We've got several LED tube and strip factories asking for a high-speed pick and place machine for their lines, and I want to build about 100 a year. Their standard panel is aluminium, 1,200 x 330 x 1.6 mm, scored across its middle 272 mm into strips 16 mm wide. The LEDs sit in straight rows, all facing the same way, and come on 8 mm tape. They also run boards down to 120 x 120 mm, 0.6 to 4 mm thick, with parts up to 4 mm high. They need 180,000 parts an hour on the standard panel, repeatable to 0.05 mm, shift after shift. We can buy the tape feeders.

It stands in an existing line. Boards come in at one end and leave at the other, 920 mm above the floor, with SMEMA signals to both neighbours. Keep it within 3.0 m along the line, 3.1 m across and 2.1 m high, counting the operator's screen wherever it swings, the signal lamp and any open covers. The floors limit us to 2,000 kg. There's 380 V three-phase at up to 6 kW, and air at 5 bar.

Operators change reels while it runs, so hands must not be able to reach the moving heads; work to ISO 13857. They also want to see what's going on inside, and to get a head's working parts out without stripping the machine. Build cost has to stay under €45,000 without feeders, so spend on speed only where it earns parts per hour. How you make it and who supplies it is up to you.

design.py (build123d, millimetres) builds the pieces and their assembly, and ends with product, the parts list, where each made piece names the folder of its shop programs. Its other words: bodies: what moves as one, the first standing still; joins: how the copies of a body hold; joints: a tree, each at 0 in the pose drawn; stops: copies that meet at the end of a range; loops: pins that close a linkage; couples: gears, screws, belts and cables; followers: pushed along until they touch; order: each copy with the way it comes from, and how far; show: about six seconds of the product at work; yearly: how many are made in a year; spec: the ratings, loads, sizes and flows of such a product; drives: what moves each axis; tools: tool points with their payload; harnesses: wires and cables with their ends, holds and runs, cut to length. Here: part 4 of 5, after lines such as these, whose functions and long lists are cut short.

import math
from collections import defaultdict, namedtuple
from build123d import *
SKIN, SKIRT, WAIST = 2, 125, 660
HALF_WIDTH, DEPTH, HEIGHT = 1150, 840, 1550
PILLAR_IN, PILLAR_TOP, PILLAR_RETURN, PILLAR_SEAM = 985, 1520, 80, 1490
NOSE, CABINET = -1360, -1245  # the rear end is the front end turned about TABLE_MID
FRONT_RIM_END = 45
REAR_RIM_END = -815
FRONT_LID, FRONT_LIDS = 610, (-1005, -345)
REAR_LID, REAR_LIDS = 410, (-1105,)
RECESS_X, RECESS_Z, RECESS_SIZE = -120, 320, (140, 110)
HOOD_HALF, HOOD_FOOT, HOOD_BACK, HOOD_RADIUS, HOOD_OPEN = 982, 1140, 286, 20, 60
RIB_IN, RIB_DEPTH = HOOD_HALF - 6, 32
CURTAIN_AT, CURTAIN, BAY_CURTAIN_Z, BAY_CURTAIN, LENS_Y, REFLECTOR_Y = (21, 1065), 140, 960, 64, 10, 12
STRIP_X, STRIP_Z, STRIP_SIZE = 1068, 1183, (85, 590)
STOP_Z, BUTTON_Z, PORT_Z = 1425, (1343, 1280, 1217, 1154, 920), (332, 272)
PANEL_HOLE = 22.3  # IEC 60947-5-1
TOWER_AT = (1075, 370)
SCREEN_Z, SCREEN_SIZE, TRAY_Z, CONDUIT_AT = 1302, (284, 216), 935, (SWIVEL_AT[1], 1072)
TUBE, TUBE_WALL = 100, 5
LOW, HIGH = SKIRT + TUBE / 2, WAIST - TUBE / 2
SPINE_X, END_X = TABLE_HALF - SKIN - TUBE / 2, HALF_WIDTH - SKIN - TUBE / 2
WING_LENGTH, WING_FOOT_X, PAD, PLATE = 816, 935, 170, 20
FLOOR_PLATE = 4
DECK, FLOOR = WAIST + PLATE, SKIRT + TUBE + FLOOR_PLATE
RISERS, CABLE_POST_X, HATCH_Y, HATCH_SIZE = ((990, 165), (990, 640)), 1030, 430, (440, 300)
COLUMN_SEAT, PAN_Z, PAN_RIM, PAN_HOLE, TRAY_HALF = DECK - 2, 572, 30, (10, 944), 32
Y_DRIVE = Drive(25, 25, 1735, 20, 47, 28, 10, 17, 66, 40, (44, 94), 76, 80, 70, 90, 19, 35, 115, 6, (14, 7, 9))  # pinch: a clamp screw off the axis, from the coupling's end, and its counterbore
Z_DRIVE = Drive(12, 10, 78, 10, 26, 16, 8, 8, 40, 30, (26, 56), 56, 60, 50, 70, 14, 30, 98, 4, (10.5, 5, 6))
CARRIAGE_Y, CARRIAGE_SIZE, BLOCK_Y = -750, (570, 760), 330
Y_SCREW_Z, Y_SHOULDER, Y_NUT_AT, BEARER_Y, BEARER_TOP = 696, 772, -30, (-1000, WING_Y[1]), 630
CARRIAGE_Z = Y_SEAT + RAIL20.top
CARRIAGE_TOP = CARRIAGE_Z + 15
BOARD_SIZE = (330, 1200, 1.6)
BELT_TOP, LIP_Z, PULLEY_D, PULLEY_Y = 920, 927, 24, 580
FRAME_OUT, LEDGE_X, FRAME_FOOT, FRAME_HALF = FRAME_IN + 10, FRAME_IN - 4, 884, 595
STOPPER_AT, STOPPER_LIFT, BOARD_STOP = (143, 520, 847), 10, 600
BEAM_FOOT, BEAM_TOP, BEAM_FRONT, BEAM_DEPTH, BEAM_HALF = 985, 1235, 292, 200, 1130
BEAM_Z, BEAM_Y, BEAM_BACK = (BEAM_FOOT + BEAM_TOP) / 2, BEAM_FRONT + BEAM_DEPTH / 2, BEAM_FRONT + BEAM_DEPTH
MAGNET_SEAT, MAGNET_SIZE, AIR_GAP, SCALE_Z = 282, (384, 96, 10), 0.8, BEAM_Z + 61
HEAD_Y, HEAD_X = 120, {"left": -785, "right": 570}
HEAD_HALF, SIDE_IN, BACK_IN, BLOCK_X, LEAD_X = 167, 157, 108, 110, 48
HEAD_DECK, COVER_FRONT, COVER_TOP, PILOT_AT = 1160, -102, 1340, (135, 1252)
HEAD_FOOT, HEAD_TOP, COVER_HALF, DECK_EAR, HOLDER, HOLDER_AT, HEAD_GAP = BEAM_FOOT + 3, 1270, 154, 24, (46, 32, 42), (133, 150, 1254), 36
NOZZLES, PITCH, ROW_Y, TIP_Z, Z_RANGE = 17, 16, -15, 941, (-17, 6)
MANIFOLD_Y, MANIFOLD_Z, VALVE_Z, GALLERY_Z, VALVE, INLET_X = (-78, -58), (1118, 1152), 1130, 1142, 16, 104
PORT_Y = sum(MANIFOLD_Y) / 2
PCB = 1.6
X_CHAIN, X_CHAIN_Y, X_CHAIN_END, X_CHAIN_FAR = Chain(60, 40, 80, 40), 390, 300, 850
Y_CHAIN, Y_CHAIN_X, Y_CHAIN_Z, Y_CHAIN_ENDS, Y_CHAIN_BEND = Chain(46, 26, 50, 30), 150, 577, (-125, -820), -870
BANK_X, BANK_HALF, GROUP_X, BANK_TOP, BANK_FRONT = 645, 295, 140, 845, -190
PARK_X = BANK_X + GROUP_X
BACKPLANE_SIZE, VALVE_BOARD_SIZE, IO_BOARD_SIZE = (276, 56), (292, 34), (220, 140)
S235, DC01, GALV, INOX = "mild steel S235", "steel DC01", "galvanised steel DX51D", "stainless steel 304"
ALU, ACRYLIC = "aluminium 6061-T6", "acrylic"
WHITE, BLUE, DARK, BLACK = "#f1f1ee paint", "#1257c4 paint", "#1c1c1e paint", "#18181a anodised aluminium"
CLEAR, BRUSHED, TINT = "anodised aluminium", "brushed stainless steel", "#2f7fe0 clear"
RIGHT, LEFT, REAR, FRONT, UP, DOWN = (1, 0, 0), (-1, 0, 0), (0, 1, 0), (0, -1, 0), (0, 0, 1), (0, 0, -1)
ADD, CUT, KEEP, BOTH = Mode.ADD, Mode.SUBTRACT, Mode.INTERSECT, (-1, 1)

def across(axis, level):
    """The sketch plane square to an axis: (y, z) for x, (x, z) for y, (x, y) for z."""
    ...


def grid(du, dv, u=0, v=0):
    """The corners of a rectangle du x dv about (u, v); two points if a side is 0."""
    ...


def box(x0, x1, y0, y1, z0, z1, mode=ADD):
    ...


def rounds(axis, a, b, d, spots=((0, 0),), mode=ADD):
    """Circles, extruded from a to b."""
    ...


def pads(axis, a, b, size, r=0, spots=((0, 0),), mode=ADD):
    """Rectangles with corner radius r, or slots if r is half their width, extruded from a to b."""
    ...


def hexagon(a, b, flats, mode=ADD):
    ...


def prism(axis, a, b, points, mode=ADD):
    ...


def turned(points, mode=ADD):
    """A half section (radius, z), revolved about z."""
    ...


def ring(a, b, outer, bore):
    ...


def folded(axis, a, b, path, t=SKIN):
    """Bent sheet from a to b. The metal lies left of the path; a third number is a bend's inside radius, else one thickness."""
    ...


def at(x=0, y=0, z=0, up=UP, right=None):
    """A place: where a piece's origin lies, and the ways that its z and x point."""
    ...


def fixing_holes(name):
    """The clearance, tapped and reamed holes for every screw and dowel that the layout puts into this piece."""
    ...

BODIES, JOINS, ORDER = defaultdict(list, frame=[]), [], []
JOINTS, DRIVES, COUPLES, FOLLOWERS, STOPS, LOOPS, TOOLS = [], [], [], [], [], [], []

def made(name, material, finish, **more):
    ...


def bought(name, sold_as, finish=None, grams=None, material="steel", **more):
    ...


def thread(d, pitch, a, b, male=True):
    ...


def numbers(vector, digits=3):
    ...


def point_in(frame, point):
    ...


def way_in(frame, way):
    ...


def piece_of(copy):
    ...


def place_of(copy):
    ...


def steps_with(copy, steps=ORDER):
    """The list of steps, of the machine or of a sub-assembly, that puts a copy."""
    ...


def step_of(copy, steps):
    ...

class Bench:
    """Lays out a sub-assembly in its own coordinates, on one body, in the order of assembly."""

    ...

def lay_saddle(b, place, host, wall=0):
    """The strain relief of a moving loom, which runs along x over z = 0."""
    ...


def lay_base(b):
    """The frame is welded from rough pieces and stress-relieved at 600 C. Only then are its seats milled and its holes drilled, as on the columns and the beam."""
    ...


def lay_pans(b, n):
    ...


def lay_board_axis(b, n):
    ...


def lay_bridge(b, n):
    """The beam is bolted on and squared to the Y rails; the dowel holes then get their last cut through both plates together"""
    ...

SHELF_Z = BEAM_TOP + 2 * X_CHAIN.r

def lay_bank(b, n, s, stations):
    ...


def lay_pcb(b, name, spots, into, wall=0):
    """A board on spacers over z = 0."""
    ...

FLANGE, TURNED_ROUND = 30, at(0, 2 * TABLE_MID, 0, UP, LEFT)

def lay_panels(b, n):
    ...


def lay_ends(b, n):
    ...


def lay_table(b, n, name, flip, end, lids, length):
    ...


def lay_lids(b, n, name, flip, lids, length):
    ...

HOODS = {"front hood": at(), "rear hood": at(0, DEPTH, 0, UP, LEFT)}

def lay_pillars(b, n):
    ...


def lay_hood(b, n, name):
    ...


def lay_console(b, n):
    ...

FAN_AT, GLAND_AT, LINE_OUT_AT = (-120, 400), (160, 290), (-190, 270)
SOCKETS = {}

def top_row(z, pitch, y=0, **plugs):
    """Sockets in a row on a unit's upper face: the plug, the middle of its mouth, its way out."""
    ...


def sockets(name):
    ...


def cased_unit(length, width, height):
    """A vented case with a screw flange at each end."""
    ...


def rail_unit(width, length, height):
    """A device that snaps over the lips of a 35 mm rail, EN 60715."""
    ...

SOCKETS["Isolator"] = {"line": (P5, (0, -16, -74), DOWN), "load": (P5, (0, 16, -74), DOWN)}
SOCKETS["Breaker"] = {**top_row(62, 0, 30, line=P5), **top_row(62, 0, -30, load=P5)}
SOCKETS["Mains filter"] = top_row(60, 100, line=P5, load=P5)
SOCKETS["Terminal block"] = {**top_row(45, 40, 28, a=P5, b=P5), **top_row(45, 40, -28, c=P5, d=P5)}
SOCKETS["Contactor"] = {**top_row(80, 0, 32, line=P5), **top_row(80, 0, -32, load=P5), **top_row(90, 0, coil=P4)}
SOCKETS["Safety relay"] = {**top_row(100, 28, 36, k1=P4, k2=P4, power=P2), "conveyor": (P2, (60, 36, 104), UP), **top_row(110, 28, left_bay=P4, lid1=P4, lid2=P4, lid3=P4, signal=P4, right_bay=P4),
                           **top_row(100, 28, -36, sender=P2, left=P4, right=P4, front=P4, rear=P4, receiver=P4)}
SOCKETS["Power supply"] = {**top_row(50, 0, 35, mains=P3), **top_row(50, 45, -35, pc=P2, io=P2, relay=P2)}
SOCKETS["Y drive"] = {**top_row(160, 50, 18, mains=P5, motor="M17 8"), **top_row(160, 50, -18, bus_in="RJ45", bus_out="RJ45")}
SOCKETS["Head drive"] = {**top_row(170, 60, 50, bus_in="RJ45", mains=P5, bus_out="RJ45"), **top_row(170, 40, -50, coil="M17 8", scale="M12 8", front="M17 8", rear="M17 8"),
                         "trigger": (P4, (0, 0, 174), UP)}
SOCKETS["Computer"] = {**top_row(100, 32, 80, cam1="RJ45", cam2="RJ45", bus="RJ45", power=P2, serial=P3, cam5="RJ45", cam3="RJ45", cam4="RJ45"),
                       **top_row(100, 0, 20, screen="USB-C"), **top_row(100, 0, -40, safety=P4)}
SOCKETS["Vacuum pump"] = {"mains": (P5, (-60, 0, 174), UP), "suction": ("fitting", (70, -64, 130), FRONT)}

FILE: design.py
SOCKETS["Vacuum tank"] = {"pump": ("fitting", (70, 83, 90), REAR), "switch": ("M8 3", (-70, 83, 90), REAR), **top_row(169, 40, a="fitting", b="fitting", c="fitting", d="fitting")}
SOCKETS["Air unit"] = {"inlet": ("fitting", (34, 0, 110), RIGHT), "outlet": ("fitting", (-34, 0, 110), LEFT)}
SOCKETS["Carriage node"] = top_row(30, 17, bus="M8 4", valves="M8 4", width_front="M8 4", entry="M8 4", arrival="M8 4", fixed="M8 4", moving="M8 4", width_rear="M8 4")
SOCKETS["Valve block"] = {**top_row(30, 16, front="fitting", stopper="fitting", rear="fitting", coils="M8 4", air="fitting"), "second": ("fitting", (-16, 14, 34), UP)}
SOCKETS["Camera"] = {"data": ("RJ45", (0, 0, -4), DOWN)}
SOCKETS["Stop button"] = {"contacts": ("M12 4", (0, 0, -50), DOWN)}
SOCKETS["Monitor"] = {"host": ("USB-C", (100, -58, -124), DOWN), "keys": ("USB-A", (-20, -58, -124), DOWN)}


@bought("Mounting rail", "top hat rail 35 x 7.5, EN 60715, 400 long", "zinc steel", 140)
def make_mounting_rail():
    with BuildPart() as part:
        prism("x", -200, 200, [(u * s, v) for s in BOTH for u, v in [(13.5, 0), (13.5, 6.5), (17.5, 6.5), (17.5, 7.5), (12.5, 7.5), (12.5, 1)][::s]])
        fixing_holes("Mounting rail")
    return part.part


@bought("Isolator", "main switch 4-pole 400 V 25 A, lockable, with PE terminal", "#e0b400 plastic", 260, "PA6")
def make_isolator():
    with BuildPart() as part:
        pads("z", -70, 0, (56, 56), 4)
        rounds("z", 0, 6, 20)
        pads("z", 6, 30, (10, 16), 3)
        sockets("Isolator")
        fixing_holes("Isolator")
    return part.part


@bought("Breaker", "circuit breaker 3P+N 400 V C10, with PE terminal", "light grey plastic", 420, "PA6")
def make_breaker():
    with BuildPart() as part:
        rail_unit(72, 86, 62)
        sockets("Breaker")
    return part.part


@bought("Mains filter", "mains filter 3P+N 400 V 16 A", "zinc steel", 1100)
def make_mains_filter():
    with BuildPart() as part:
        cased_unit(150, 70, 60)
        sockets("Mains filter")
        fixing_holes("Mains filter")
    return part.part


@bought("Terminal block", "distribution block 5-pole 500 V 32 A, PE bonded to its rail", "grey plastic", 220, "PA6")
def make_terminal_block():
    with BuildPart() as part:
        rail_unit(76, 80, 45)
        sockets("Terminal block")
    return part.part


@bought("Contactor", "contactor 400 V 18 A, coil 24 V 3 W, mirror contact", "dark grey plastic", 490, "PA6")
def make_contactor():
    with BuildPart() as part:
        rail_unit(45, 86, 80)
        sockets("Contactor")
    return part.part


@bought("Safety relay", "modular safety relay 24 V 5 W, ten two-channel inputs, outputs delayed 0.2 s, two-channel contact 6 A, monitored reset", "yellow plastic", 560, "PA6")
def make_safety_relay():
    with BuildPart() as part:
        rail_unit(170, 100, 100)
        sockets("Safety relay")
    return part.part


@bought("Power supply", "enclosed power supply 230 V to 24 V 480 W, outputs fused 6, 15 and 2 A", "aluminium", 1300, "aluminium")
def make_power_supply():
    with BuildPart() as part:
        cased_unit(190, 115, 50)
        sockets("Power supply")
        fixing_holes("Power supply")
    return part.part


@bought("Y drive", "EtherCAT servo drive 400 V 750 W, 2.8 A, 8.4 A peak", "dark grey plastic", 1600, "aluminium")
def make_y_drive():
    with BuildPart() as part:
        cased_unit(120, 70, 160)
        sockets("Y drive")
        fixing_holes("Y drive")
    return part.part


@bought("Head drive", "three-axis EtherCAT servo drive 400 V, 3 x 5 A, 15 A peak, brake and position-compare outputs, braking resistor", "dark grey plastic", 5200, "aluminium")
def make_head_drive():
    with BuildPart() as part:
        cased_unit(190, 160, 170)
        sockets("Head drive")
        fixing_holes("Head drive")
    return part.part


@bought("Computer", "industrial PC 24 V 60 W with motion controller and five PoE camera ports", "black paint", 5500, "aluminium")
def make_computer():
    with BuildPart() as part:
        cased_unit(290, 220, 100)
        sockets("Computer")
        fixing_holes("Computer")
    return part.part


@bought("Vacuum pump", "oil-free vacuum pump 400 V 550 W, 200 l/min, on rubber mounts, with relief valve and thermal cut-out", "grey paint", 17000)
def make_vacuum_pump():
    with BuildPart() as part:
        pads("z", 0, 4, (330, 150), 8)
        pads("z", 4, 50, (220, 90), 8)
        rounds("x", -140, 20, 130, [(0, 90)])
        pads("x", 20, 130, (120, 150), 14, [(0, 100)])
        pads("z", 140, 170, (70, 70), 6, [(-60, 0)])
        sockets("Vacuum pump")
        fixing_holes("Vacuum pump")
    return part.part


@bought("Vacuum tank", "vacuum tank 5 l with filter, five ports and vacuum sensor 24 V", "blue paint", 3800)
def make_vacuum_tank():
    with BuildPart() as part:
        pads("z", 0, 4, (330, 110), 8)
        pads("z", 4, 30, (20, 90), 0, grid(160, 0))
        rounds("x", -140, 140, 160, [(0, 90)])
        fillet(part.edges().filter_by(GeomType.CIRCLE).filter_by(lambda e: e.length > 480), 35)
        sockets("Vacuum tank")
        fixing_holes("Vacuum tank")
    return part.part


@bought("Air unit", "air filter and regulator G1/4, 10 bar, with shut-off valve and gauge, on a foot", "light grey plastic", 620, "aluminium")
def make_air_unit():
    with BuildPart() as part:
        pads("z", 0, 2, (90, 60), 3)
        box(-25, 25, 26, 30, 2, 130)
        pads("z", 90, 130, (60, 54), 5)
        rounds("z", 20, 175, 38)
        rounds("y", -45, -27, 40, [(0, 110)])
        sockets("Air unit")
        fixing_holes("Air unit")
    return part.part


@bought("Carriage node", "four-axis stepper drive and I/O node, 24 V, 4 x 2 A, RS-485", "black plastic", 420, "aluminium")
def make_carriage_node():
    with BuildPart() as part:
        cased_unit(150, 50, 30)
        sockets("Carriage node")
        fixing_holes("Carriage node")
    return part.part


@bought("Valve block", "valve block, two 3/2 solenoid valves 24 V 1 W that vent when dead, throttled exhausts", "aluminium", 260, "aluminium")
def make_valve_block():
    with BuildPart() as part:
        cased_unit(90, 44, 30)
        sockets("Valve block")
        fixing_holes("Valve block")
    return part.part


@bought("Board sensor", "photoelectric sensor 24 V, diffuse, on its bracket", "black plastic", 20, "ABS")
def make_board_sensor():
    with BuildPart() as part:
        box(-4, 34, -10, 10, -4, 0)
        box(20, 34, -10, 10, -12, 18)
        fixing_holes("Board sensor")
    return part.part


@bought("Camera", "GigE PoE camera 29 x 29, 3 W, with lens and trigger lead", "black paint", 130, "aluminium")
def make_camera():
    with BuildPart() as part:
        pads("z", 0, 42, (29, 29), 2)
        turned([(0, 42), (12.5, 42), (12.5, 50), (14, 50), (14, 74), (11, 74), (11, 72), (0, 72)])
        sockets("Camera")
        fixing_holes("Camera")
    return part.part


@made("Camera plate", ALU, BLACK)
def make_camera_plate():
    # Holds two cameras under the nozzle rows, and their light
    with BuildPart() as part:
        pads("x", -4, 4, (76, 175), 0, [(0, 817.5)])
        fixing_holes("Camera plate")
    return part.part


@bought("Side light", "LED side-light frame 24 V 4 W, 45 degrees", "black paint", 70, "aluminium")
def make_side_light():
    with BuildPart() as part:
        pads("z", 0, 14, (48, 84), 3, [(20, 0)])
        pads("z", 0, 14, (28, 66), 3, [(21, 0)], CUT)
        fixing_holes("Side light")
    return part.part


@bought("Pilot lamp", "LED pilot lamp 8 mm, green, 24 V, snap-in", "#25e070 plastic", 4, "PC")
def make_pilot_lamp():
    with BuildPart() as part:
        turned([(0, -16), (3.6, -16), (3.6, -5), (4.4, -2.1), (4, -2.1), (4, 0), (5.5, 0), (5.5, 1.5), (3, 3), (0, 3)])
    return part.part


@bought("Work lamp", "LED batten 24 V 14 W, 900 long, M4 inserts", "white plastic", 300, "PC")
def make_work_lamp():
    with BuildPart() as part:
        prism("x", -450, 450, [(-15, 0), (15, 0), (15, 36, 12), (-15, 36, 12)])
        fixing_holes("Work lamp")
    return part.part


@bought("Fan", "fan 120 x 25, 24 V 4 W", "black plastic", 150, "PBT-GF30")
def make_fan():
    with BuildPart() as part:
        pads("z", 0, 25, (120, 120), 6)
        rounds("z", 0, 25, 114, mode=CUT)
        rounds("z", 2, 25, 44)
        with PolarLocations(39, 7):
            with Locations((0, 0, 13)):
                Box(39, 22, 1.5, rotation=(40, 0, 0))
        fixing_holes("Fan")
    return part.part


@bought("Stop button", "emergency stop 22 mm, mushroom 40, twist release, 2 NC, 24 V 3 A", "#c81e28 plastic", 70, "PA6", threads=thread(22, 1, -1, -16))
def make_stop_button():
    with BuildPart() as part:
        turned([(0, -46), (10, -46), (10, -16), (11, -16), (11, 0), (14.5, 0), (14.5, 12), (20, 16), (20, 28, 4), (0, 31)])
        sockets("Stop button")
    return part.part


@bought("Stop legend", "emergency stop legend disc 66, yellow", "#f0c010 plastic", 4, "PC")
def make_stop_legend():
    with BuildPart() as part:
        ring(0, 1, 66, PANEL_HOLE)
    return part.part


@bought("Panel nut", "panel nut M22 x 1", "black plastic", 3, "PA6", threads=thread(22, 1, 0, 5, False))
def make_panel_nut():
    with BuildPart() as part:
        hexagon(0, 5, 27)
        rounds("z", 0, 5, 22, mode=CUT)
    return part.part


def curtain_bar(height=CURTAIN):
    pads("z", 0, 13, (30, height), 2)
    pads("z", 12, 13, (5, height - 8), 2.5, [(LENS_Y - CURTAIN_AT[0], 0)], CUT)  # the row of lenses


def push_button():
    turned([(0, -34), (9, -34), (9, -16), (11, -16), (11, 0), (13.5, 0), (12.5, 3), (9.5, 3), (9.5, 2), (9, 2), (9, 4), (0, 4)])


@bought("Start button", "push button 22 mm, green, 1 NO, 24 V 3 A", "#8fe6b4 plastic", 25, threads=thread(22, 1, -1, -16))
def make_start_button():
    with BuildPart() as part:
        push_button()
    return part.part


@bought("Pause button", "push button 22 mm, amber, 1 NO, 24 V 3 A", "#f0a070 plastic", 25, threads=thread(22, 1, -1, -16))
def make_pause_button():
    with BuildPart() as part:
        push_button()
    return part.part


@bought("Plain button", "push button 22 mm, stainless, 1 NO, 24 V 3 A", "stainless steel", 25, threads=thread(22, 1, -1, -16))
def make_plain_button():
    with BuildPart() as part:
        push_button()
    return part.part


@bought("Power button", "push button 22 mm, raised bezel, dark green, 1 NO, 24 V 3 A", "#14573a plastic", 28, threads=thread(22, 1, -1, -16))
def make_power_button():
    with BuildPart() as part:
        push_button()
        turned([(0, 0), (14.5, 0), (14.5, 10, 1.5), (11.5, 10), (11.5, 8), (11, 8), (11, 10), (0, 10)])
    return part.part


@bought("Hood switch", "inductive safety switch 24 V, two channels", "yellow plastic", 40, "PBT-GF30")
def make_hood_switch():
    with BuildPart() as part:
        pads("z", 0, 10, (36, 22), 2)
        fixing_holes("Hood switch")
    return part.part


@bought("Lid switch", "coded magnetic safety switch 24 V, two channels, 8 mm", "yellow plastic", 35, "PBT-GF30")
def make_lid_switch():
    with BuildPart() as part:
        pads("z", 0, 10, (36, 22), 2)
        fixing_holes("Lid switch")
    return part.part


@bought("Lid magnet", "coded actuating magnet 36 x 10 x 20", "black plastic", 15, "PBT-GF30")
def make_lid_magnet():
    with BuildPart() as part:
        pads("z", 0, 20, (36, 10), 2)
    return part.part


@bought("Curtain sender", "slim safety light curtain, sender, 140 high, 24 V 2 W", "black plastic", 70, "PC")
def make_curtain_sender():
    with BuildPart() as part:
        curtain_bar()
        fixing_holes("Curtain sender")
    return part.part


@bought("Curtain receiver", "slim safety light curtain, receiver, 140 high, 24 V 2 W, two channels", "black plastic", 70, "PC")
def make_curtain_receiver():
    with BuildPart() as part:
        curtain_bar()
        fixing_holes("Curtain receiver")
    return part.part


@bought("Bay curtain", "slim safety light curtain, sender and receiver in one, 64 high, 24 V 2 W, two channels", "black plastic", 40, "PC")
def make_bay_curtain():
    # Watches a feeder bay behind the skirt, from the bank cover up to the main curtain
    with BuildPart() as part:
        curtain_bar(BAY_CURTAIN)
        fixing_holes("Bay curtain")
    return part.part


@bought("Bay reflector", "prism reflector 20 x 70, on a foot", "black plastic", 12, "PC")
def make_bay_reflector():
    with BuildPart() as part:
        box(-10, 10, -44, -10, 0, 3)
        pads("z", 3, 7, (20, 100), 2, [(0, 6)])
        fixing_holes("Bay reflector")
    return part.part


@bought("Earth stud", "weld stud M5 x 12 for earthing, with flange, nut and lock washer", "zinc steel", 5)
def make_earth_stud():
    with BuildPart() as part:
        turned([(0, 0), (6, 0), (6, 2), (2.5, 2), (2.5, 12), (0, 12)])
        hexagon(4, 9, 8)
    return part.part


@bought("Gland", "cable gland M22 x 1, for 6 to 13", "black plastic", 12, "PA6", threads=thread(22, 1, 0, -9))
def make_gland():
    with BuildPart() as part:
        hexagon(0, 5, 27)
        turned([(0, -9), (11, -9), (11, 5), (13, 5), (13, 20, 4), (0, 20)])
        rounds("z", -9, 20, 11, mode=CUT)
    return part.part


@bought("Conduit gland", "conduit gland M22 x 1, flange 44, for corrugated conduit 10", "black plastic", 14, "PA6", threads=thread(22, 1, 0, -9))
def make_conduit_gland():
    with BuildPart() as part:
        turned([(7, -9), (11, -9), (11, 0), (22, 0), (22, 3), (12, 6), (10, 9), (7, 9)])
    return part.part


@bought("Air inlet", "bulkhead push-in fitting 10 mm, M22 x 1", "black plastic", 30, "brass", threads=thread(22, 1, 0, -14))
def make_air_inlet():
    with BuildPart() as part:
        turned([(4, -22), (9, -22), (9, -14), (11, -14), (11, 0), (13, 0), (13, 4), (8, 4), (8, 8), (4, 8)])
    return part.part


@bought("Hole plug", "snap-in hole plug 12", "grey plastic", 1, "PA6")
def make_hole_plug():
    with BuildPart() as part:
        turned([(0, -7), (5.5, -7), (6.4, -2.1), (6, -2.1), (6, 0), (8, 0), (7, 2), (0, 2)])
    return part.part


@bought("Line socket", "circular panel socket, 4-pole, M22 x 1", "black plastic", 20, "PA6", threads=thread(22, 1, 0, -12))
def make_line_socket():
    # One at each end. They carry pins 1 to 4 of IPC-SMEMA-9851 (machine ready, board available); the line's cable has the neighbour's plug at its far end.
    with BuildPart() as part:
        turned([(0, -18), (9, -18), (9, -12), (11, -12), (11, 0), (14, 0), (14, 3), (11, 3), (11, 14), (8, 14), (8, 5), (0, 5)])
    return part.part


TOWER = "signal tower 50 mm, red, amber and green, 24 V 3 x 1.5 W, on a pole"


@bought("Tower base", TOWER, "light grey plastic", 260, "ABS")
def make_tower_base():
    with BuildPart() as part:
        turned([(0, 0), (32, 0), (32, 8), (22, 12), (22, 45, 8), (10, 52), (10, 95), (25, 100), (25, 138), (0, 138)])
        fixing_holes("Tower base")
    return part.part


@bought("Tower green", TOWER, "#2fc040 plastic", 45, "PC")
def make_tower_green():
    with BuildPart() as part:
        rounds("z", 138, 192, 50)
    return part.part


@bought("Tower amber", TOWER, "#f0a018 plastic", 45, "PC")
def make_tower_amber():
    with BuildPart() as part:
        rounds("z", 192, 246, 50)
    return part.part


@bought("Tower red", TOWER, "#d01e28 plastic", 45, "PC")
def make_tower_red():
    with BuildPart() as part:
        rounds("z", 246, 302, 50)
    return part.part


@bought("Tower cap", TOWER, "light grey plastic", 15, "ABS")
def make_tower_cap():
    with BuildPart() as part:
        turned([(0, 302), (25, 302), (25, 318, 6), (0, 318)])
    return part.part


@made("IO board", "FR4", "green")
def make_io_board():
    # Buttons, lamps and line signals; gives every other board 24 V and a bus of its own
    with BuildPart() as part:
        pads("z", 0, PCB, IO_BOARD_SIZE, 2)
        fixing_holes("IO board")
    return part.part


@bought("Tie mount", "self-adhesive cable tie mount 20 x 12", "black plastic", 1, "PA6")
def make_tie_mount():
    with BuildPart() as part:
        pads("z", 0, 6, (12, 20))
        box(-3, 3, -10, 10, 2, 4, CUT)
    return part.part


@bought("Tie base", "self-adhesive cable tie mount 28 x 28", "white plastic", 3, "PA6")
def make_tie_base():
    with BuildPart() as part:
        pads("z", 0, 1.5, (28, 28))
        pads("z", 1.5, 6, (12, 16))
        box(-3, 3, -8, 8, 2, 4, CUT)
    return part.part


@made("Cable post", S235, DARK)
def make_cable_post():
    # Holds a head's loom upright inside the pillar
    with BuildPart() as part:
        folded("y", -25, 25, [(0, 340), (0, 0), (80, 0)], 6)
        fixing_holes("Cable post")
    return part.part


@made("Y chain block", ALU, CLEAR)
def make_y_chain_block():
    # Takes the moving end of the Y chain
    with BuildPart() as part:
        pads("z", -35, 0, (44, 68), 3, [(0, 19)])
        fixing_holes("Y chain block")
    return part.part


def energy_chain(c, fixed, moving, hung=False):
    """A U of hollow links in the xz plane. It bends about x = 0, toward +x; its runs end at x = fixed below and x = moving above."""
    middle = c.r + c.h / 2

    def band(wall, width, mode):
        outer, inner = c.r + c.h / 2 - wall, c.r - c.h / 2 + wall
        with BuildSketch(across("y", -width / 2)) as sketch:
            with BuildLine():
                Polyline((0, middle - outer), (fixed, middle - outer), (fixed, middle - inner), (0, middle - inner))
                ThreePointArc((0, middle - inner), (inner, middle), (0, middle + inner))
                Polyline((0, middle + inner), (moving, middle + inner), (moving, middle + outer), (0, middle + outer))
                ThreePointArc((0, middle + outer), (outer, middle), (0, middle - outer))
            make_face()
        extrude(sketch.sketch, width, dir=REAR, mode=mode)

    band(0, c.w, ADD)
    band(4, c.w - 12, CUT)
    gaps = [at(-k * c.pitch, 0, z) for end, z in ((fixed, c.h / 2), (moving, middle + c.r)) for k in range(1, int(-end / c.pitch) - 1)]
    turns = round(math.pi * c.r / c.pitch)
    gaps += [at(z=middle) * Rotation(0, 180 * (k + 0.5) / turns, 0) * at(z=c.r) for k in range(turns)]
    with Locations(*gaps):  # between the cross bars
        Box(c.pitch / 2, c.w - 12, c.h + 4, mode=CUT)
    with Locations((fixed, 0, c.h), (moving, 0, 2 * c.r + c.h * (not hung))):  # the end brackets are open to a driver
        Box(50, c.w - 12, 10, mode=CUT)


def chain_bend(side):
    """How far from the middle of the bridge a head's chain bends: it moves half as far as the head."""
    return X_CHAIN_FAR - (PARK_X - abs(HEAD_X[side])) / 2


@bought("X chain left", "energy chain 48 x 32 inside, R80, 860 long, with end brackets", "black plastic", 800, "PA6")
def make_x_chain_left():
    with BuildPart() as part:
        energy_chain(X_CHAIN, X_CHAIN_END - chain_bend("left"), -HEAD_X["left"] - chain_bend("left"))
        fixing_holes("X chain left")
    return part.part


@bought("X chain right", "energy chain 48 x 32 inside, R80, 860 long, with end brackets, right", "black plastic", 800, "PA6")
def make_x_chain_right():
    with BuildPart() as part:
        energy_chain(X_CHAIN, X_CHAIN_END - chain_bend("right"), HEAD_X["right"] - chain_bend("right"))
        fixing_holes("X chain right")
    return part.part


@bought("Y chain", "energy chain 34 x 18 inside, R50, 950 long, with end brackets", "black plastic", 450, "PA6")
def make_y_chain():
    with BuildPart() as part:
        energy_chain(Y_CHAIN, *(Y_CHAIN_BEND - y for y in Y_CHAIN_ENDS), hung=True)
        fixing_holes("Y chain")
    return part.part


def lay_unit(b, name, place, span, into, ear=2, wall=FLOOR_PLATE):
    """A unit screwed down by its two flanges."""
    b = b.on(place=place)
    unit = b.put(name, travel=40)
    b.screw(4, 8, [(s * span / 2, 0, 0) for s in BOTH], UP, [(unit, ear)], into, "Button", wall=wall)
    return unit


def lay_panel_part(b, name, sheet, grip=SKIN, bored=False):
    """A part on z = 0 that a nut holds in a 22 mm hole."""
    if not bored:
        b.bore(sheet, "clear", PANEL_HOLE, SKIN, (0, 0, 0), DOWN)
    part = b.put(name, travel=55)
    b.put("Panel nut", at(0, 0, -grip, DOWN), DOWN, 50 if bored else 22)
    return part


def lay_recess(b, n, door):
    pocket = b.put("Door recess", at(RECESS_X, SKIN + 40, RECESS_Z, FRONT), REAR, weld=door)
    n["line socket"] = lay_panel_part(b.on(place=at(RECESS_X + 15, 40, RECESS_Z + 12, FRONT)), "Line socket", pocket)
    b.screw(4, 8, [(RECESS_X - 45, 40, RECESS_Z - 35)], FRONT, [], pocket, "Button", wall=SKIN)  # for the line's bonding strap


def lay_supply(b, n, panel):
    n["mains gland"] = lay_panel_part(b.on(place=at(GLAND_AT[0], 0, GLAND_AT[1], FRONT)), "Gland", panel)
    n["line out"] = lay_panel_part(b.on(place=at(LINE_OUT_AT[0], 0, LINE_OUT_AT[1], FRONT)), "Line socket", panel)
    n["isolator"] = b.put("Isolator", at(90, SKIN, 470, FRONT, LEFT), REAR)
    b.bore(panel, "clear", PANEL_HOLE, SKIN, (90, 0, 470), REAR)
    b.screw(4, 10, [(x, SKIN, z) for x, z in grid(36, 36, 90, 470)], FRONT, [(panel, SKIN)], n["isolator"], "Button")
    n["fan"] = b.put("Fan", at(FAN_AT[0], SKIN, FAN_AT[1], REAR), REAR)
    for x, z in grid(105, 105, *FAN_AT):
        nut = b.put("Lock nut M4", at(x, SKIN + 25, z, REAR), REAR, 12)
        b.screw(4, 35, [(x, SKIN + 25, z)], FRONT, [(n["fan"], 25), (panel, SKIN)], nut, "Button", wall=5)
    n["panel earth"] = b.put("Earth stud", at(-20, SKIN, 470, REAR), REAR, 20, weld=panel)


def lay_controls(b, n, s):
    shell = n["pillar", s]
    b.put("Button strip", at(s * STRIP_X), FRONT)  # clamped by its buttons
    b.put("Stop legend", at(s * STRIP_X, -1.5, STOP_Z, FRONT), FRONT)
    n["stop", s] = lay_panel_part(b.on(place=at(s * STRIP_X, -2.5, STOP_Z, FRONT)), "Stop button", shell, SKIN + 2.5, True)
    names = ("Start", "Pause", "Plain", "Power", "Plain")  # start, pause, reset, drives on, light
    n["buttons", s] = [lay_panel_part(b.on(place=at(s * STRIP_X, -1.5, z, FRONT)), f"{name} button", shell, SKIN + 1.5, True) for name, z in zip(names, BUTTON_Z)]
    post = b.on(place=at(s * PILLAR_IN, *CURTAIN_AT, (-s, 0, 0)))
    n["curtain", s] = post.put("Curtain receiver" if s > 0 else "Curtain sender")
    post.screw(4, 20, [(6, v, 0) for v in (-50, 50)], UP, [(n["curtain", s], 13)], shell, "Button", wall=SKIN)
    post = b.on(place=at(s * PILLAR_IN, CURTAIN_AT[0], BAY_CURTAIN_Z, (-s, 0, 0)))
    n["bay curtain", s] = post.put("Bay curtain")
    post.screw(4, 20, [(6, v, 0) for v in (-22, 22)], UP, [(n["bay curtain", s], 13)], shell, "Button", wall=SKIN)
    if s < 0:
        return
    n["air inlet"] = lay_panel_part(b.on(place=at(STRIP_X, 0, PORT_Z[1], FRONT)), "Air inlet", shell)
    b.bore(shell, "clear", 12, SKIN, (STRIP_X, 0, PORT_Z[0]), REAR)
    b.put("Hole plug", at(STRIP_X, 0, PORT_Z[0], FRONT), FRONT, 10, snap=shell)
    n["pillar gland"] = lay_panel_part(b.on(place=at(HALF_WIDTH, *CONDUIT_AT, RIGHT)), "Conduit gland", shell)
    n["hood switches"] = []
    for y in (RIB_DEPTH + 20, DEPTH - RIB_DEPTH - 20):
        n["hood switches"].append(b.put("Hood switch", at(PILLAR_IN, y, HOOD_FOOT + 12, LEFT), LEFT))
        b.screw(4, 16, [(PILLAR_IN, y + v, HOOD_FOOT + 12) for v in (-6, 6)], LEFT, [(n["hood switches"][-1], 10)], shell, "Button", wall=SKIN)
    tower = [b.add(f"Tower {name}", at(*TOWER_AT, PILLAR_TOP)) for name in ("base", "green", "amber", "red", "cap")]
    b.step(tower)
    b.bore(n["pillar top", s], "clear", 18, SKIN, (*TOWER_AT, PILLAR_TOP), DOWN)
    b.screw(4, 10, [(x, y, PILLAR_TOP) for x, y in grid(0, 44, *TOWER_AT)], DOWN, [(n["pillar top", s], SKIN)], tower[0], "Button")
    n["tower"] = tower[0]


def lay_cabinet(b, n):
    floor = b.on(place=at(z=FLOOR))
    for y, devices in ((1010, (("breaker", "Breaker", -110),)),
                       (870, (("mains", "Terminal block", -130), ("k1", "Contactor", -40), ("k2", "Contactor", 40), ("drives", "Terminal block", 130))),
                       (560, (("relay", "Safety relay", 110),))):
        rail = floor.put("Mounting rail", at(y=y), travel=40)
        floor.screw(4, 8, [(x, y, 0) for x in (-185, 185)], UP, [(rail, 1)], n["floor", 0], "Button", wall=FLOOR_PLATE)
        for key, name, x in devices:
            n[key] = floor.put(name, at(x, y, 0, UP, LEFT if key == "k2" else RIGHT), travel=20, snap=rail)
    for key, name, place, span, ear in (("filter", "Mains filter", at(70, 1080), 166, 2), ("supply", "Power supply", at(-100, 680), 206, 2), ("Y drive", "Y drive", at(125, 700), 136, 2),
                                        ("pc", "Computer", at(0, -90), 306, 2), ("pump", "Vacuum pump", at(0, -390), 310, 4), ("tank", "Vacuum tank", at(0, -720), 310, 4)):
        n[key] = lay_unit(floor, name, place, span, n["floor", 0], ear)
    n["io"] = lay_pcb(floor.on(place=at(0, 330)), "IO board", grid(208, 128) + grid(208, 0) + grid(0, 128), n["floor", 0], FLOOR_PLATE)
    for s in BOTH:
        n["drive", s] = lay_unit(floor, "Head drive", at(s * 560, 620, 0, UP, (0, s, 0)), 206, n["floor", s])
    n["air"] = lay_unit(floor, "Air unit", at(700, 140), 76, n["floor", 1])
    n["frame earth"] = b.put("Earth stud", at(30 - SPINE_X, 940, SKIRT + TUBE), UP, 15, weld=n["long", -1, LOW])


def lay_chain(b, name, place, joint):
    """A chain is threaded in between its two brackets, and rolls with its axis."""
    chain = b.add(name, place)
    b.steps.append({"put": [chain], "in_place": "threaded"})
    next(entry for entry in JOINTS if entry["name"] == joint)["flexes"] = chain
    return chain


def lay_moving_electrics(b, n):
    car = b.on("Y", at(y=CARRIAGE_Y))
    n["node"] = lay_unit(car, "Carriage node", at(255, 120, CARRIAGE_TOP, UP, REAR), 166, n["carriage"], wall=15)
    n["valves"] = lay_unit(car, "Valve block", at(255, -100, CARRIAGE_TOP, UP, REAR), 106, n["carriage"], wall=15)
    n["sensors"] = []
    for y in (-480, 470):
        n["sensors"].append(car.put("Board sensor", at(5 - FRAME_OUT, y, FRAME_FOOT), DOWN, 30))
        car.screw(3, 10, [(5 - FRAME_OUT, y + v, FRAME_FOOT) for v in (-5, 5)], DOWN, [(n["sensors"][-1], 4)], n["frame", -1])
    n["tray saddle"] = lay_saddle(b, at(Y_CHAIN_X, Y_CHAIN_ENDS[0] + 14, Y_CHAIN_Z, UP, FRONT), n["tray"], 3)
    chain = lay_chain(b, "Y chain", at(Y_CHAIN_X, Y_CHAIN_BEND, Y_CHAIN_Z, UP, FRONT), "Y")
    b.screw(4, 10, [(Y_CHAIN_X + u, Y_CHAIN_ENDS[0] - 12, Y_CHAIN_Z) for u in (-12, 12)], UP, [(chain, 4)], n["tray"], "Button", wall=3, lift=25)
    b.on("Y").screw(4, 12, [(Y_CHAIN_X + u, Y_CHAIN_ENDS[1] - 12, CARRIAGE_Z - 35) for u in (-12, 12)], DOWN, [(chain, 4)], n["Y chain block"], "Button", lift=12)
    for s, side in zip(BOTH, HEAD_X):
        n["beam saddle", s] = lay_saddle(b, at(s * (X_CHAIN_END - 25), X_CHAIN_Y, BEAM_TOP, UP, (s, 0, 0)), n["beam"], 10)
        chain = lay_chain(b, f"X chain {side}", at(s * chain_bend(side), X_CHAIN_Y, BEAM_TOP, UP, (s, 0, 0)), f"X {side}")
        b.screw(5, 12, [(s * (X_CHAIN_END + 15), X_CHAIN_Y + v, BEAM_TOP) for v in (-18, 18)], UP, [(chain, 4)], n["beam"], "Button", wall=10)
        b.on(f"X {side}").screw(5, 10, [(HEAD_X[side] + s * 15, X_CHAIN_Y + v, SHELF_Z) for v in (-18, 18)], UP, [(chain, 4)], n["mast", s], "Button", wall=3)
        n["cable post", s] = b.put("Cable post", at(s * CABLE_POST_X, RISERS[1][1], DECK, UP, (s, 0, 0)))
        b.screw(5, 12, [(s * (CABLE_POST_X + u), RISERS[1][1], DECK) for u in (35, 65)], UP, [(n["cable post", s], 6)], n["deck", s], "Button", wall=PLATE)
        x, inward = s * (BANK_X - BANK_HALF - 4), (-s, 0, 0)
        unit = b.aside()
        plate = unit.put("Camera plate", at(x, HEAD_Y, 0, UP, (s, 0, 0)))
        n["cameras", s] = unit.row("Camera", [at(x - s * 18.5, HEAD_Y + v, 775, UP, inward) for v in (ROW_Y, -ROW_Y)], inward)
        for camera, v in zip(n["cameras", s], (ROW_Y, -ROW_Y)):
            unit.screw(3, 8, [(x - s * 4, HEAD_Y + v, z) for z in (785, 807)], (s, 0, 0), [(plate, 8)], camera, sunk=4)
        n["light", s] = unit.put("Side light", at(x, HEAD_Y, 905, UP, inward))
        unit.screw(3, 16, [(x, HEAD_Y + v, 905) for v in (-25, 25)], UP, [(n["light", s], 14)], plate, sunk=4)
        b.take(f"{side} cameras", unit, inward, 30)
        b.screw(5, 16, [(x + s * 4, HEAD_Y + v, 757) for v in (-25, 25)], inward, [(plate, 8)], n["upright", s], wall=20)


def lay_head_covers(b, n):
    for s, side in zip(BOTH, HEAD_X):
        head = b.on(f"X {side}", at(HEAD_X[side], HEAD_Y))
        unit = head.aside()
        n["cover", s] = cover = unit.put("Head cover")
        n["pilots", s] = unit.row("Pilot lamp", [at(e * PILOT_AT[0], COVER_FRONT, PILOT_AT[1], FRONT) for e in BOTH], FRONT, 20, snap=cover)
        head.take(f"{side} head cover", unit, UP, 190)
        for e in BOTH:
            head.screw(4, 8, [(e * (COVER_HALF - SKIN), y, HEAD_DECK + 11) for y in (-39, 39)], (e, 0, 0), [(cover, SKIN)], n["head deck", s], "Button")


def lay_machine():
    b = Bench()
    n = lay_base(b)
    lay_cabinet(b, n)
    lay_pans(b, n)
    lay_board_axis(b, n)
    lay_bank(b.on(place=at(-BANK_X)), n, -1, 2 * NOZZLES)
    lay_bank(b.on(place=at(BANK_X)), n, 1, 3)
    lay_bridge(b, n)
    lay_moving_electrics(b, n)
    lay_pillars(b, n)
    lay_console(b, n)
    lay_ends(b, n)
    n["wired"] = ORDER[-1]
    lay_head_covers(b, n)
    lay_table(b, n, "Table", 1, FRONT_RIM_END, FRONT_LIDS, FRONT_LID)
    lay_table(b.on(place=TURNED_ROUND), n, "Tail", -1, REAR_RIM_END, REAR_LIDS, REAR_LID)
    for name, place in HOODS.items():
        lay_hood(b.on(place=place), n, name)
    lay_panels(b, n)
    lay_lids(b, n, "Table", 1, FRONT_LIDS, FRONT_LID)
    lay_lids(b.on(place=TURNED_ROUND), n, "Tail", -1, REAR_LIDS, REAR_LID)
    middle = (0, CARRIAGE_Y + BOARD_STOP - BOARD_SIZE[1] / 2, LIP_Z)
    work = b.on("fixed blade").joint("slide", "panel", middle, FRONT, (0, BOARD_SIZE[1] + 50), loose=True)  # it lies on both blades, and below them on the belts
    work.put("LED panel", at(*middle), FRONT, BOARD_SIZE[1] + 50)
    return n


NAMED = lay_machine()


# ---------------------------------------------------------------- wiring but for the console's conduit and blue lead
BUS = ("+24V", "GND", "BUS_A", "BUS_B")

Port = namedtuple("Port", "ref x y nets amps branch")
IO_PORTS = {}


def io_port(name, x, y, nets, amps=0):
    """A connector of the IO board. One that feeds a load has a rail of its own; one that feeds a board is also a branch, with its own RS-485 pair."""
    word = name.upper().replace(" ", "_")
    own = {net: f"{net}_{word}" for net in BUS if amps and net != "GND"}
    IO_PORTS[name] = Port(f"J{len(IO_PORTS) + 1}", x, y, tuple(own.get(net, net) for net in nets), amps, word * (nets == BUS))


io_port("supply", -20, 56, BUS[:2])
io_port("serial", -18, -56, BUS[1:])
io_port("line", -38, -56, ("READY", "READY_RETURN", "BOARD_WAITING", "GND"))
io_port("carriage", 20, -56, BUS, 2)
io_port("fan", 18, 56, BUS[:2], 0.17)
io_port("tower", 40, -56, ("+24V", "RED", "AMBER", "GREEN"), 0.19)
io_port("lamp", 56, -56, ("+24V", "LAMP"), 0.58)
for hand, word in zip(BOTH, HEAD_X):
    io_port(f"{word} front", hand * 92, 52, BUS, 0.45)
    io_port(f"{word} rear", hand * 92, 36, BUS, 0.45)
    io_port(f"{word} pilots", hand * 92, 20, ("+24V", f"{word.upper()}_PILOT1", "+24V", f"{word.upper()}_PILOT2"), 0.04)
    io_port(f"{word} outer", hand * 92, 2, BUS, 1.4)
    io_port(f"{word} inner", hand * 92, -14, BUS, 1.4)
    io_port(f"{word} light", hand * 92, -28, ("+24V", f"{word.upper()}_LIGHT"), 0.17)
    io_port(f"{word} buttons", hand * 79, -56, [net for k in range(len(BUTTON_Z)) for net in (f"{word.upper()}_BUTTON{k + 1}", "GND")])
io_port("line out", 50, 56, ("NEXT_READY", "GND", "BOARD_DONE", "BOARD_DONE_RETURN"))
io_port("conveyor stop", 32, 56, ("+24V", IO_PORTS["carriage"].nets[0]), 2)  # out through the safety relay and back: the carriage has no other supply
io_port("vacuum", -54, -56, ("+24V", "GND", "VACUUM"), 0.03)

Cable = namedtuple("Cable", "kind d")
MAINS_CORD, SERVO_CABLE, COIL_CABLE = Cable("5x2.5 mains cable", 11), Cable("4x0.5 + 4x0.14 screened hybrid servo chain cable", 8), Cable("4x0.75 + 2x0.14 screened chain cable", 7)
SCALE_CABLE, DATA_CABLE, USB_CABLE = Cable("8x0.08 screened encoder chain cable", 4.3), Cable("Cat6 chain cable", 5.5), Cable("USB cable", 6)
BUS_CABLE, QUAD, PAIR = Cable("4x0.34 twisted-pair chain cable", 4.8), Cable("4x0.25 chain cable", 4.2), Cable("2x0.25 chain cable", 3.2)
VACUUM_HOSE, AIR_HOSE, FINE_HOSE = Cable("PU hose 8x5", 8), Cable("PU hose 6x4", 6), Cable("PU hose 4x2.5", 4)
POWER_CABLE, DC_CABLE = Cable("5x1.5 flex cable 600 V", 8.1), Cable("2x0.75 flex cable", 5.4)
PHASES = {"L1": "brown", "L2": "black", "L3": "grey", "N": "blue", "PE": "green-yellow"}
DC, WINDINGS, CHANNELS = {"+24V": "red", "GND": "black"}, ("A+", "A-", "B+", "B-"), ("TEST1", "IN1", "TEST2", "IN2")
SENSOR = ("+24V", "GND", "IN1", "IN2")
CORES = ("brown", "blue", "white", "black")
WIRED, FRAME_BUILT = NAMED["wired"]["put"][-1], next(step for step in ORDER if step.get("put") == ["Mounting rail-1"])
HARNESSES = []

# Free lengths between the ends and holds of each harness, in the order of its runs
CUT_LIST = {
    "Mains cord": [106, 405],
    "Isolator to breaker": [215],
    "Breaker to filter": [255],
    "Filter to mains": [515],
    "Mains to k1": [160],
    "K1 to k2": [150],
    "K2 to drives": [160],
    "Mains to supply": [210],
    "Drives to y drive": [300],
    "Supply to relay": [400],
    "Relay to k1": [410],
    "Relay to k2": [395],
    "Pump feed": [325, 232, 268, 355, 410],
    "Computer feed": [235, 230, 400],
    "IO feed": [360],
    "IO bus": [425],
    "Fan lead": [280, 340, 290, 175, 265, 115],
    "Conveyor stop": [480],
    "Line signals": [230, 340, 380, 375, 330, 225, 515],
    "Y motor cable": [150, 345],
    "Drive feed left": [650, 335],
    "EtherCAT left": [335, 260, 600, 320, 470],
    "Drive feed right": [380, 335],
    "EtherCAT right": [320, 245],
    "Suction hose": [194],
    "Air supply": [445],
    "Carriage feed": [470, 205, 485, 180, 120, 195, 190],
    "Valve lead": [270],
    "Conveyor": [155, 155, 210, 210, 190, 280, 210, 155, 225, 155, 210, 345, 210, 340, 225, 385, 215, 360],
    "Cylinder hoses": [135, 185, 185, 170, 160, 175, 130, 315, 195, 160, 390, 230],
    "Lid switches": [210, 330, 340, 185, 275, 280, 275, 200, 195, 175, 240, 275, 235, 340, 330, 325],
    "Stop signal": [400, 270, 460],
    "Console bond": [145],
    "Frame earth": [165],
    "Panel earth": [80],
    "Head left": [370, 390, 585, 425, 575, 435, 440, 445, 315, 320, 315, 325, 360, 210, 380, 250, 250, 425, 290, 185, 270, 225, 285, 345, 160, 215, 230, 260,
        445],
    "Bank left": [320, 240, 215, 225, 210, 245, 180, 425, 425, 430, 370, 580, 285, 475, 220, 190],
    "Pillar left": [440, 320, 310, 385, 250, 200, 195, 310, 250, 195, 200, 570, 225, 575, 390, 605, 325],
    "Nozzle hose": [100],
    "Middle nozzle hose": [105],
    "Head right": [370, 390, 585, 425, 575, 435, 440, 445, 325, 325, 310, 315, 360, 210, 380, 250, 250, 425, 290, 185, 265, 225, 285, 345, 155, 215, 235, 260,
        440, 235, 320],
    "Bank right": [320, 240, 215, 225, 210, 245, 180, 425, 425, 430, 355, 555, 285, 475, 220, 190],
    "Pillar right": [445, 320, 310, 380, 250, 200, 195, 310, 250, 195, 200, 500, 220, 485, 385, 580, 320, 205, 340, 485, 270, 485, 400, 460, 455, 180, 480, 265, 155, 540,
        330, 255, 240],
    "Keyboard lead": [185],
}


class Loom:
    """A harness. Its points are given about `origin`, for the right-hand side; s = -1 mirrors them."""

    def __init__(self, name, s=1, origin=(0, 0, 0), after=WIRED, like=None):
        self.s, self.origin, self.lengths = s, Vector(origin), iter(CUT_LIST.get(like or name, ()))
        self.entry = {"name": name, "after": after, "ends": {}, "holds": {}, "runs": [], "cables": []}
        HARNESSES.append(self.entry)

    def way(self, v):
        return numbers((self.s * v[0], v[1], v[2]), 6)

    def point(self, p):
        return numbers(self.origin + Vector(self.way(p)))

    def lead(self, key, copy, spot, out, by="lead"):
        """An end on a unit, in that unit's own coordinates."""
        place = place_of(copy)
        row = way_in(place, REAR if out in (LEFT, RIGHT) else RIGHT)
        self.entry["ends"][key] = {"on": copy, "by": by, "at": point_in(place, spot), "out": way_in(place, out), "row": row, **({} if by in ("lead", "fitting", "ferrule", "ring M5") else {"keyed": "coded and labelled"})}
        return key

    def plug(self, copy, socket):
        by, mouth, out = SOCKETS[piece_of(copy)][socket]
        return self.lead(f"{copy} {socket}", copy, mouth, out, by)

    def header(self, copy, ref="J1"):
        self.entry["ends"][f"{copy} {ref}"] = {"board": copy, "ref": ref, "keyed": "labelled"}
        return f"{copy} {ref}"

    def port(self, name):
        return self.header(NAMED["io"], IO_PORTS[name].ref)

    def hold(self, spot, along, **by):
        key = f"hold {len(self.entry['holds']) + 1}"
        self.entry["holds"][key] = {**by, "at": self.point(tuple(spot)), "along": self.way(along)}
        return key

    def tie(self, host, spot, normal, along, d, narrow=False):
        """A tie round a bundle of diameter d, on a mount that is stuck to the host while this is still open to reach."""
        steps, body = steps_with(host), next(name for name, copies in BODIES.items() if host in copies)
        bench = Bench(body=body, steps=[])
        name = "Tie mount" if narrow or body != "frame" else "Tie base"
        mount = bench.put(name, at(*self.point(spot), self.way(normal), self.way(along)), self.way(normal), 130 if normal == DOWN else 20, glue=host)
        steps.insert(max(step_of(host, steps) + 1, ORDER.index(FRAME_BUILT)) if steps is ORDER else len(steps), *bench.steps)
        return self.hold(Vector(spot) + Vector(normal) * (6 + d / 2), along, tie=mount)

    def strap(self, saddle, d):
        """A tie round a bundle of diameter d, on a screwed saddle."""
        key, place = f"hold {len(self.entry['holds']) + 1}", place_of(saddle)
        self.entry["holds"][key] = {"tie": saddle, "at": point_in(place, (0, 0, 6 + d / 2)), "along": way_in(place, RIGHT)}
        return key

    def run(self, *via, **more):
        path = []
        for k, item in enumerate(via, 1):
            path += [item, *([next(self.lengths, 0)] if k < len(via) else [])] if isinstance(item, str) else [self.point(item)]
        self.entry["runs"].append({"via": path, **more})

    def chain(self, a, b, c, bend):
        """The run in an energy chain, which bends about the point `bend`."""
        holds = [self.entry["holds"][key] for key in (a, b)]
        straights = [(Vector(bend) - Vector(h["at"])).dot(Vector(h["along"])) for h in holds]
        crown = (Vector(holds[0]["at"]) + Vector(holds[1]["at"])) / 2 + Vector(holds[0]["along"]) * (sum(straights) / 2 + c.r)
        self.entry["runs"].append({"via": [a, round(sum(straights) + math.pi * c.r), numbers(crown), b], "chain": True})

    def cable(self, cable, a, b, amps=0, nets=(), far=(), first=1):
        """nets: of its cores at a, from pin `first` on; far: their names at b, where these differ."""
        names = [net if net == other else f"{net}>{other}" for net, other in zip(nets, far or nets)]
        cores = [[name, str(first + k), str(1 + k), CORES[k], 0.05 if name.startswith(BUS[2:]) else amps] for k, name in enumerate(names)]
        self.entry["cables"].append({**cable._asdict(), "from": a, "to": b, **({"cores": cores} if cores else {"amps": amps} if amps else {})})

    def from_port(self, name, cable, b, far=(), pair=None):
        """A cable from a port of the IO board, or from one pair of its pins."""
        port = IO_PORTS[name]
        self.cable(cable, self.port(name), b, port.amps or 0.01, port.nets if pair is None else port.nets[2 * pair:2 * pair + 2], far, 1 + 2 * (pair or 0))

    def feed(self, cable, a, b, colours, amps, without=()):
        """A supply cable, core for core; without: the poles at a that it leaves free."""
        poles = [(pin, net) for pin, net in enumerate(colours, 1) if net not in without]
        cores = [[net, str(pin), str(far), colours[net], amps * (net != "PE")] for far, (pin, net) in enumerate(poles, 1)]
        self.entry["cables"].append({**cable._asdict(), "from": a, "to": b, "cores": cores})


def wire_cabinet(n):
    floor = n["floor", 0]
    w = Loom("Mains cord")
    x, y, z = point_in(TURNED_ROUND, (GLAND_AT[0], CABINET - 6, GLAND_AT[1]))
    w.entry["ends"]["site"] = {"by": "open", "at": (x, y + 100, z - 20), "out": FRONT}
    w.run("site", w.hold((x, y, z), FRONT, by=n["mains gland"]), (x, 1120, 325), (-135, 1045, 400), (-100, 1075, 475), switch := w.plug(n["isolator"], "line"))
    w.entry["ends"][switch]["fitted_in_place"] = True
    w.feed(MAINS_CORD, "site", switch, PHASES, 9)
    coil = {"A1": "red", "A2": "black", "MIRROR1": "white", "MIRROR2": "grey"}
    for a, b, colours, amps, *via in (
            (("isolator", "load"), ("breaker", "line"), PHASES, 9, (-102, 1065, 420)),
            (("breaker", "load"), ("filter", "line"), PHASES, 9, (-45, 1030, 380)),
            (("filter", "load"), ("mains", "a"), PHASES, 9, (95, 1045, 400), (-115, 935, 410)),
            (("mains", "b"), ("k1", "line"), PHASES, 5.5, (-78, 900, 365)),
            (("k1", "load"), ("k2", "line"), PHASES, 5.5, (0, 838, 372)),
            (("k2", "load"), ("drives", "a"), PHASES, 5.5, (78, 900, 365)),
            (("drives", "c"), ("Y drive", "mains"), PHASES, 1.5, (108, 830, 400), (103, 770, 458)),
            (("supply", "relay"), ("relay", "power"), DC, 0.9, (-30, 635, 420), (110, 625, 430)),
            (("relay", "k1"), ("k1", "coil"), coil, 0.13, (40, 620, 395), (-35, 820, 410)),
            (("relay", "k2"), ("k2", "coil"), coil, 0.13, (60, 635, 400), (35, 720, 410), (38, 830, 405))):
        w = Loom(f"{a[0]} to {b[0]}".capitalize())
        w.run(first := w.plug(n[a[0]], a[1]), *via, second := w.plug(n[b[0]], b[1]))
        w.feed(POWER_CABLE if colours is PHASES else DC_CABLE if colours is DC else QUAD, first, second, colours, amps)
    w = Loom("Mains to supply")
    w.run(a := w.plug(n["mains"], "d"), (-105, 780, 355), b := w.plug(n["supply"], "mains"))
    w.feed(Cable("3x1.5 flex cable 600 V", 6.7), a, b, PHASES, 2.4, without=("L2", "L3"))
    w = Loom("Pump feed")
    ties = [w.tie(floor, (-205, y, FLOOR), UP, FRONT, 9) for y in (605, 380, 120, -220)]
    w.run(a := w.plug(n["mains"], "c"), (-185, 805, 330), (-210, 700, 262), *ties, (-160, -340, 430), (-100, -380, 460), b := w.plug(n["pump"], "mains"))
    w.feed(POWER_CABLE, a, b, PHASES, 1.4)
    w = Loom("Computer feed")
    ties = [w.tie(floor, (-150, y, FLOOR), UP, FRONT, 4) for y in (480, 260)]
    w.run(a := w.plug(n["supply"], "pc"), (-148, 610, 330), *ties, (-60, 100, 330), (-22, 25, 390), b := w.plug(n["pc"], "power"))
    w.feed(DC_CABLE, a, b, DC, 3.2)
    w = Loom("IO feed")
    w.run(a := w.plug(n["supply"], "io"), (-90, 605, 345), (-30, 430, 325), b := w.port("supply"))
    w.feed(Cable("2x2.5 flex cable", 7.5), a, b, DC, 10.7)
    w = Loom("IO bus")
    w.run(w.port("serial"), (-12, 240, 350), (10, 40, 400), b := w.plug(n["pc"], "serial"))
    w.from_port("serial", BUS_CABLE, b)
    w = Loom("Fan lead")
    ties = [w.tie(floor, (205, y, FLOOR), UP, REAR, 6.5) for y in (500, 830, 1110)]
    w.run(w.port("fan"), (50, 400, 285), (180, 440, 245), *ties, (190, 1165, 320), b := w.lead("fan", n["fan"], (-52, 40, 25), UP))
    w.from_port("fan", PAIR, b)
    w.run(w.port("line out"), (95, 395, 290), (185, 435, 250), ties[0])
    w.run(ties[-1], b := w.lead("socket", n["line out"], (0, 0, -18), DOWN))
    w.from_port("line out", QUAD, b)
    w = Loom("Conveyor stop")
    w.run(w.port("conveyor stop"), (60, 410, 390), (160, 560, 440), b := w.plug(n["relay"], "conveyor"))
    w.from_port("conveyor stop", Cable("2x0.34 flex cable", 4), b)
    w = Loom("Line signals")
    ties = [w.tie(floor, (-176, y, FLOOR), UP, FRONT, d) for y, d in ((160, 7), (-170, 7), (-540, QUAD.d), (-900, QUAD.d))]
    w.run(w.port("line"), (-65, 250, 290), *ties, b := w.lead("socket", n["line socket"], (0, 0, -18), DOWN))
    w.from_port("line", QUAD, b)
    w.run(w.port("vacuum"), (-80, 255, 290), ties[0])
    w.run(ties[1], (-185, -330, 260), (-175, -470, 290), (-85, -545, 319), b := w.plug(n["tank"], "switch"))
    w.from_port("vacuum", Cable("3x0.25 flex cable", 3.8), b)
    w = Loom("Y motor cable")
    tie = w.tie(n["cross", BEARER_Y[1], HIGH], (140, 815, BEARER_TOP - TUBE), DOWN, REAR, SERVO_CABLE.d)
    w.run(a := w.plug(n["Y drive"], "motor"), (148, 740, 500), tie, (115, 900, 505), (40, 940, 520), (*PAN_HOLE, PAN_Z), b := w.lead("motor", n["Y motor"][0], (0, Y_DRIVE.flange / 2, 70), REAR))
    w.cable(SERVO_CABLE, a, b, 2.8)
    for s, side, socket in zip(BOTH, HEAD_X, "bd"):
        w = Loom(f"Drive feed {side}", s)
        start = [(160, 800, 400)] if s > 0 else [(-130, 880, 430), (40, 760, 480)]
        w.run(a := w.plug(n["drives"], socket), *start, (200, 710, 520), wing_tie(w, n, 700, 9), (460, 640, 520), b := w.plug(n["drive", s], "mains"))
        w.feed(POWER_CABLE, a, b, PHASES, 2)
        w = Loom(f"EtherCAT {side}", s)
        tie, slave = wing_tie(w, n, 600, 9.5 if s < 0 else DATA_CABLE.d), w.plug(n["drive", s], "bus_in")
        w.run(tie, (470, 620 - s * 55, 520), slave)
        if s > 0:
            w.run(master := w.plug(n["Y drive"], "bus_out"), (180, 630, 515), tie)
        else:
            w.run(master := w.plug(n["pc"], "bus"), (80, 0, 415), post_tie(w, n, 78, 420, DATA_CABLE.d), (195, 500, 500), tie)
            w.run(a := w.plug(n["drive", s], "bus_out"), (470, 570, 520), tie)
            w.run(tie, (-30, 660, 520), b := w.plug(n["Y drive"], "bus_in"))
            w.cable(DATA_CABLE, a, b)
        w.cable(DATA_CABLE, master, slave)
    w = Loom("Suction hose")
    w.run(a := w.plug(n["pump"], "suction"), b := w.plug(n["tank"], "pump"))
    w.cable(Cable("PU hose 16x11", 16), a, b)
    w = Loom("Air supply")
    w.run(a := w.lead("inlet", n["air inlet"], (0, 0, -22), DOWN, "fitting"), (1040, 125, 295), b := w.plug(n["air"], "inlet"))
    w.cable(Cable("PU hose 10x7", 10), a, b)


def wing_tie(w, n, y, d):
    """Under the upper long tube, on the way out into a wing."""
    return w.tie(n["long", w.s, HIGH], (SPINE_X, y, HIGH - TUBE / 2), DOWN, RIGHT, d)


def post_tie(w, n, y, z, d):
    post = min((key for key in n if key[:2] == ("post", w.s)), key=lambda key: abs(key[2] - y))
    return w.tie(n[post], (SPINE_X - TUBE / 2, y, z), LEFT, REAR, d)


def wire_head(n, s, side):
    w, d, riser = Loom(f"Head {side}", s), 24.5, RISERS[1][1]
    first, second, wing = post_tie(w, n, -480, 515, 14), post_tie(w, n, 78, 515, 15), wing_tie(w, n, 460, 18)
    deck = w.tie(n["deck", s], (780, riser, WAIST), DOWN, RIGHT, d)
    rising = [w.tie(n["cable post", s], (CABLE_POST_X, riser, z), LEFT, UP, d) for z in (800, 1000)]
    behind = [w.tie(n["beam"], (x, BEAM_BACK, BEAM_TOP - 45), REAR, LEFT, d) for x in (800, 560, 320)]
    entry = w.strap(n["beam saddle", s], d)
    tanks = [w.plug(n["tank"], socket) for socket in ("ab" if s < 0 else "dc")]
    for end, x in zip(tanks, (85, 60)):
        w.run(end, (x, -690, 485), first)
    w.run(first, second, (205, 350, 525), wing, (480, 500, 590), (680, 625, 638), deck, cover="ties")
    for name in ("front", "rear", "pilots"):
        w.run(w.port(f"{side} {name}"), (125, 420, 470), wing)
    amplifier = {socket: w.plug(n["drive", s], socket) for socket in ("coil", "scale", "front", "rear")}
    for end in amplifier.values():
        w.run(end, (640, (w.entry["ends"][end]["at"][1] + riser) / 2, 590), deck)
    w.run(deck, (900, riser, 636), (985, riser, 680), *rising, (985, 600, 1130), *behind, (205, 520, 1215), (145, 465, 1272), (190, 395, 1262), entry, cover="ties")

    w.origin = Vector(HEAD_X[side], HEAD_Y, 0)
    shelf, top = (w.strap(saddle, d) for saddle in n["saddles", s])
    w.chain(entry, shelf, X_CHAIN, (s * chain_bend(side), 0, 0))
    w.run(shelf, (-95, 262, 1400), (-132, 220, 1345), (-123, 165, 1297), top, cover="ties")
    w.run(top, (-112, 82, 1280), (-62, 80, 1250), "reader" if s > 0 else "coil")
    w.run(top, (-100, 82, 1285), (10, 84, 1268), "coil" if s > 0 else "reader")
    w.cable(COIL_CABLE, amplifier["coil"], w.lead("coil", n["coil", s], (LEAD_X, BEAM_Z - SCALE_Z, 0), DOWN, "M12 power 6"), 4.4)
    w.cable(SCALE_CABLE, amplifier["scale"], w.lead("reader", n["reader", s], (0, 0, 0), DOWN, "M8 8"), 0.25)
    for key in ("coil", "reader"):  # angled plugs, put on before the modules
        w.entry["ends"][key].update(exit=UP, after=n[key, s])
    ways = {"front": ([(-115, 20, 1305), (-80, -32, 1320)], [(-112, 20, 1285), (-104, -55, 1235)], [(-100, 0, 1270), (-60, -80, 1240), (-8, -88, 1195)]),
            "rear": ([(-110, 65, 1305), (-75, 38, 1320)], [(-135, 50, 1272), (-125, 40, 1225), (-106, 64, 1185)], [(-108, 78, 1275), (-45, 85, 1240), (-5, 95, 1195)])}
    for (row, (to_motor, to_inlet, to_board)), tank, turn in zip(ways.items(), tanks, (1, -1)):
        name = f"Z {side} {row}"
        w.run(top, *to_motor, motor := w.lead(f"{row} motor", n["Z motor", name], (Z_DRIVE.flange / 2 - 2, 0, Z_DRIVE.body - 11), RIGHT))
        w.run(top, *to_inlet, inlet := w.lead(f"{row} inlet", n["manifold", name], (-s * turn * INLET_X, PORT_Y, MANIFOLD_Z[1]), UP, "fitting"))
        w.run(top, *to_board, board := w.header(n["valve board", name]))
        w.entry["ends"][board]["after"] = n["valve board", name]  # plugged while the module lies on the bench
        w.cable(SERVO_CABLE, amplifier[row], motor, 1.6)
        w.cable(VACUUM_HOSE, tank, inlet)
        w.from_port(f"{side} {row}", BUS_CABLE, board, BUS)
    for k, (lamp, via) in enumerate(zip(n["pilots", s][::s], ([(-128, 60, 1245), (-125, 10, 1200), (-130, -40, 1235)], [(-95, 85, 1300), (60, 85, 1300), (135, 10, 1240)]))):
        w.run(top, *via, end := w.lead(f"pilot {k + 1}", lamp, (0, 0, -16), DOWN))
        w.from_port(f"{side} pilots", PAIR, end, pair=k)
    if s > 0:
        w.run(top, (-140, 76, 1288), (-180, 68, 1275), (-184, 15, 1245), camera := w.plug(n["mark camera"], "data"))
        w.origin = Vector()
        w.run(host := w.plug(n["pc"], "cam5"), (90, -10, 470), second)
        w.cable(DATA_CABLE, host, camera, 0.1)
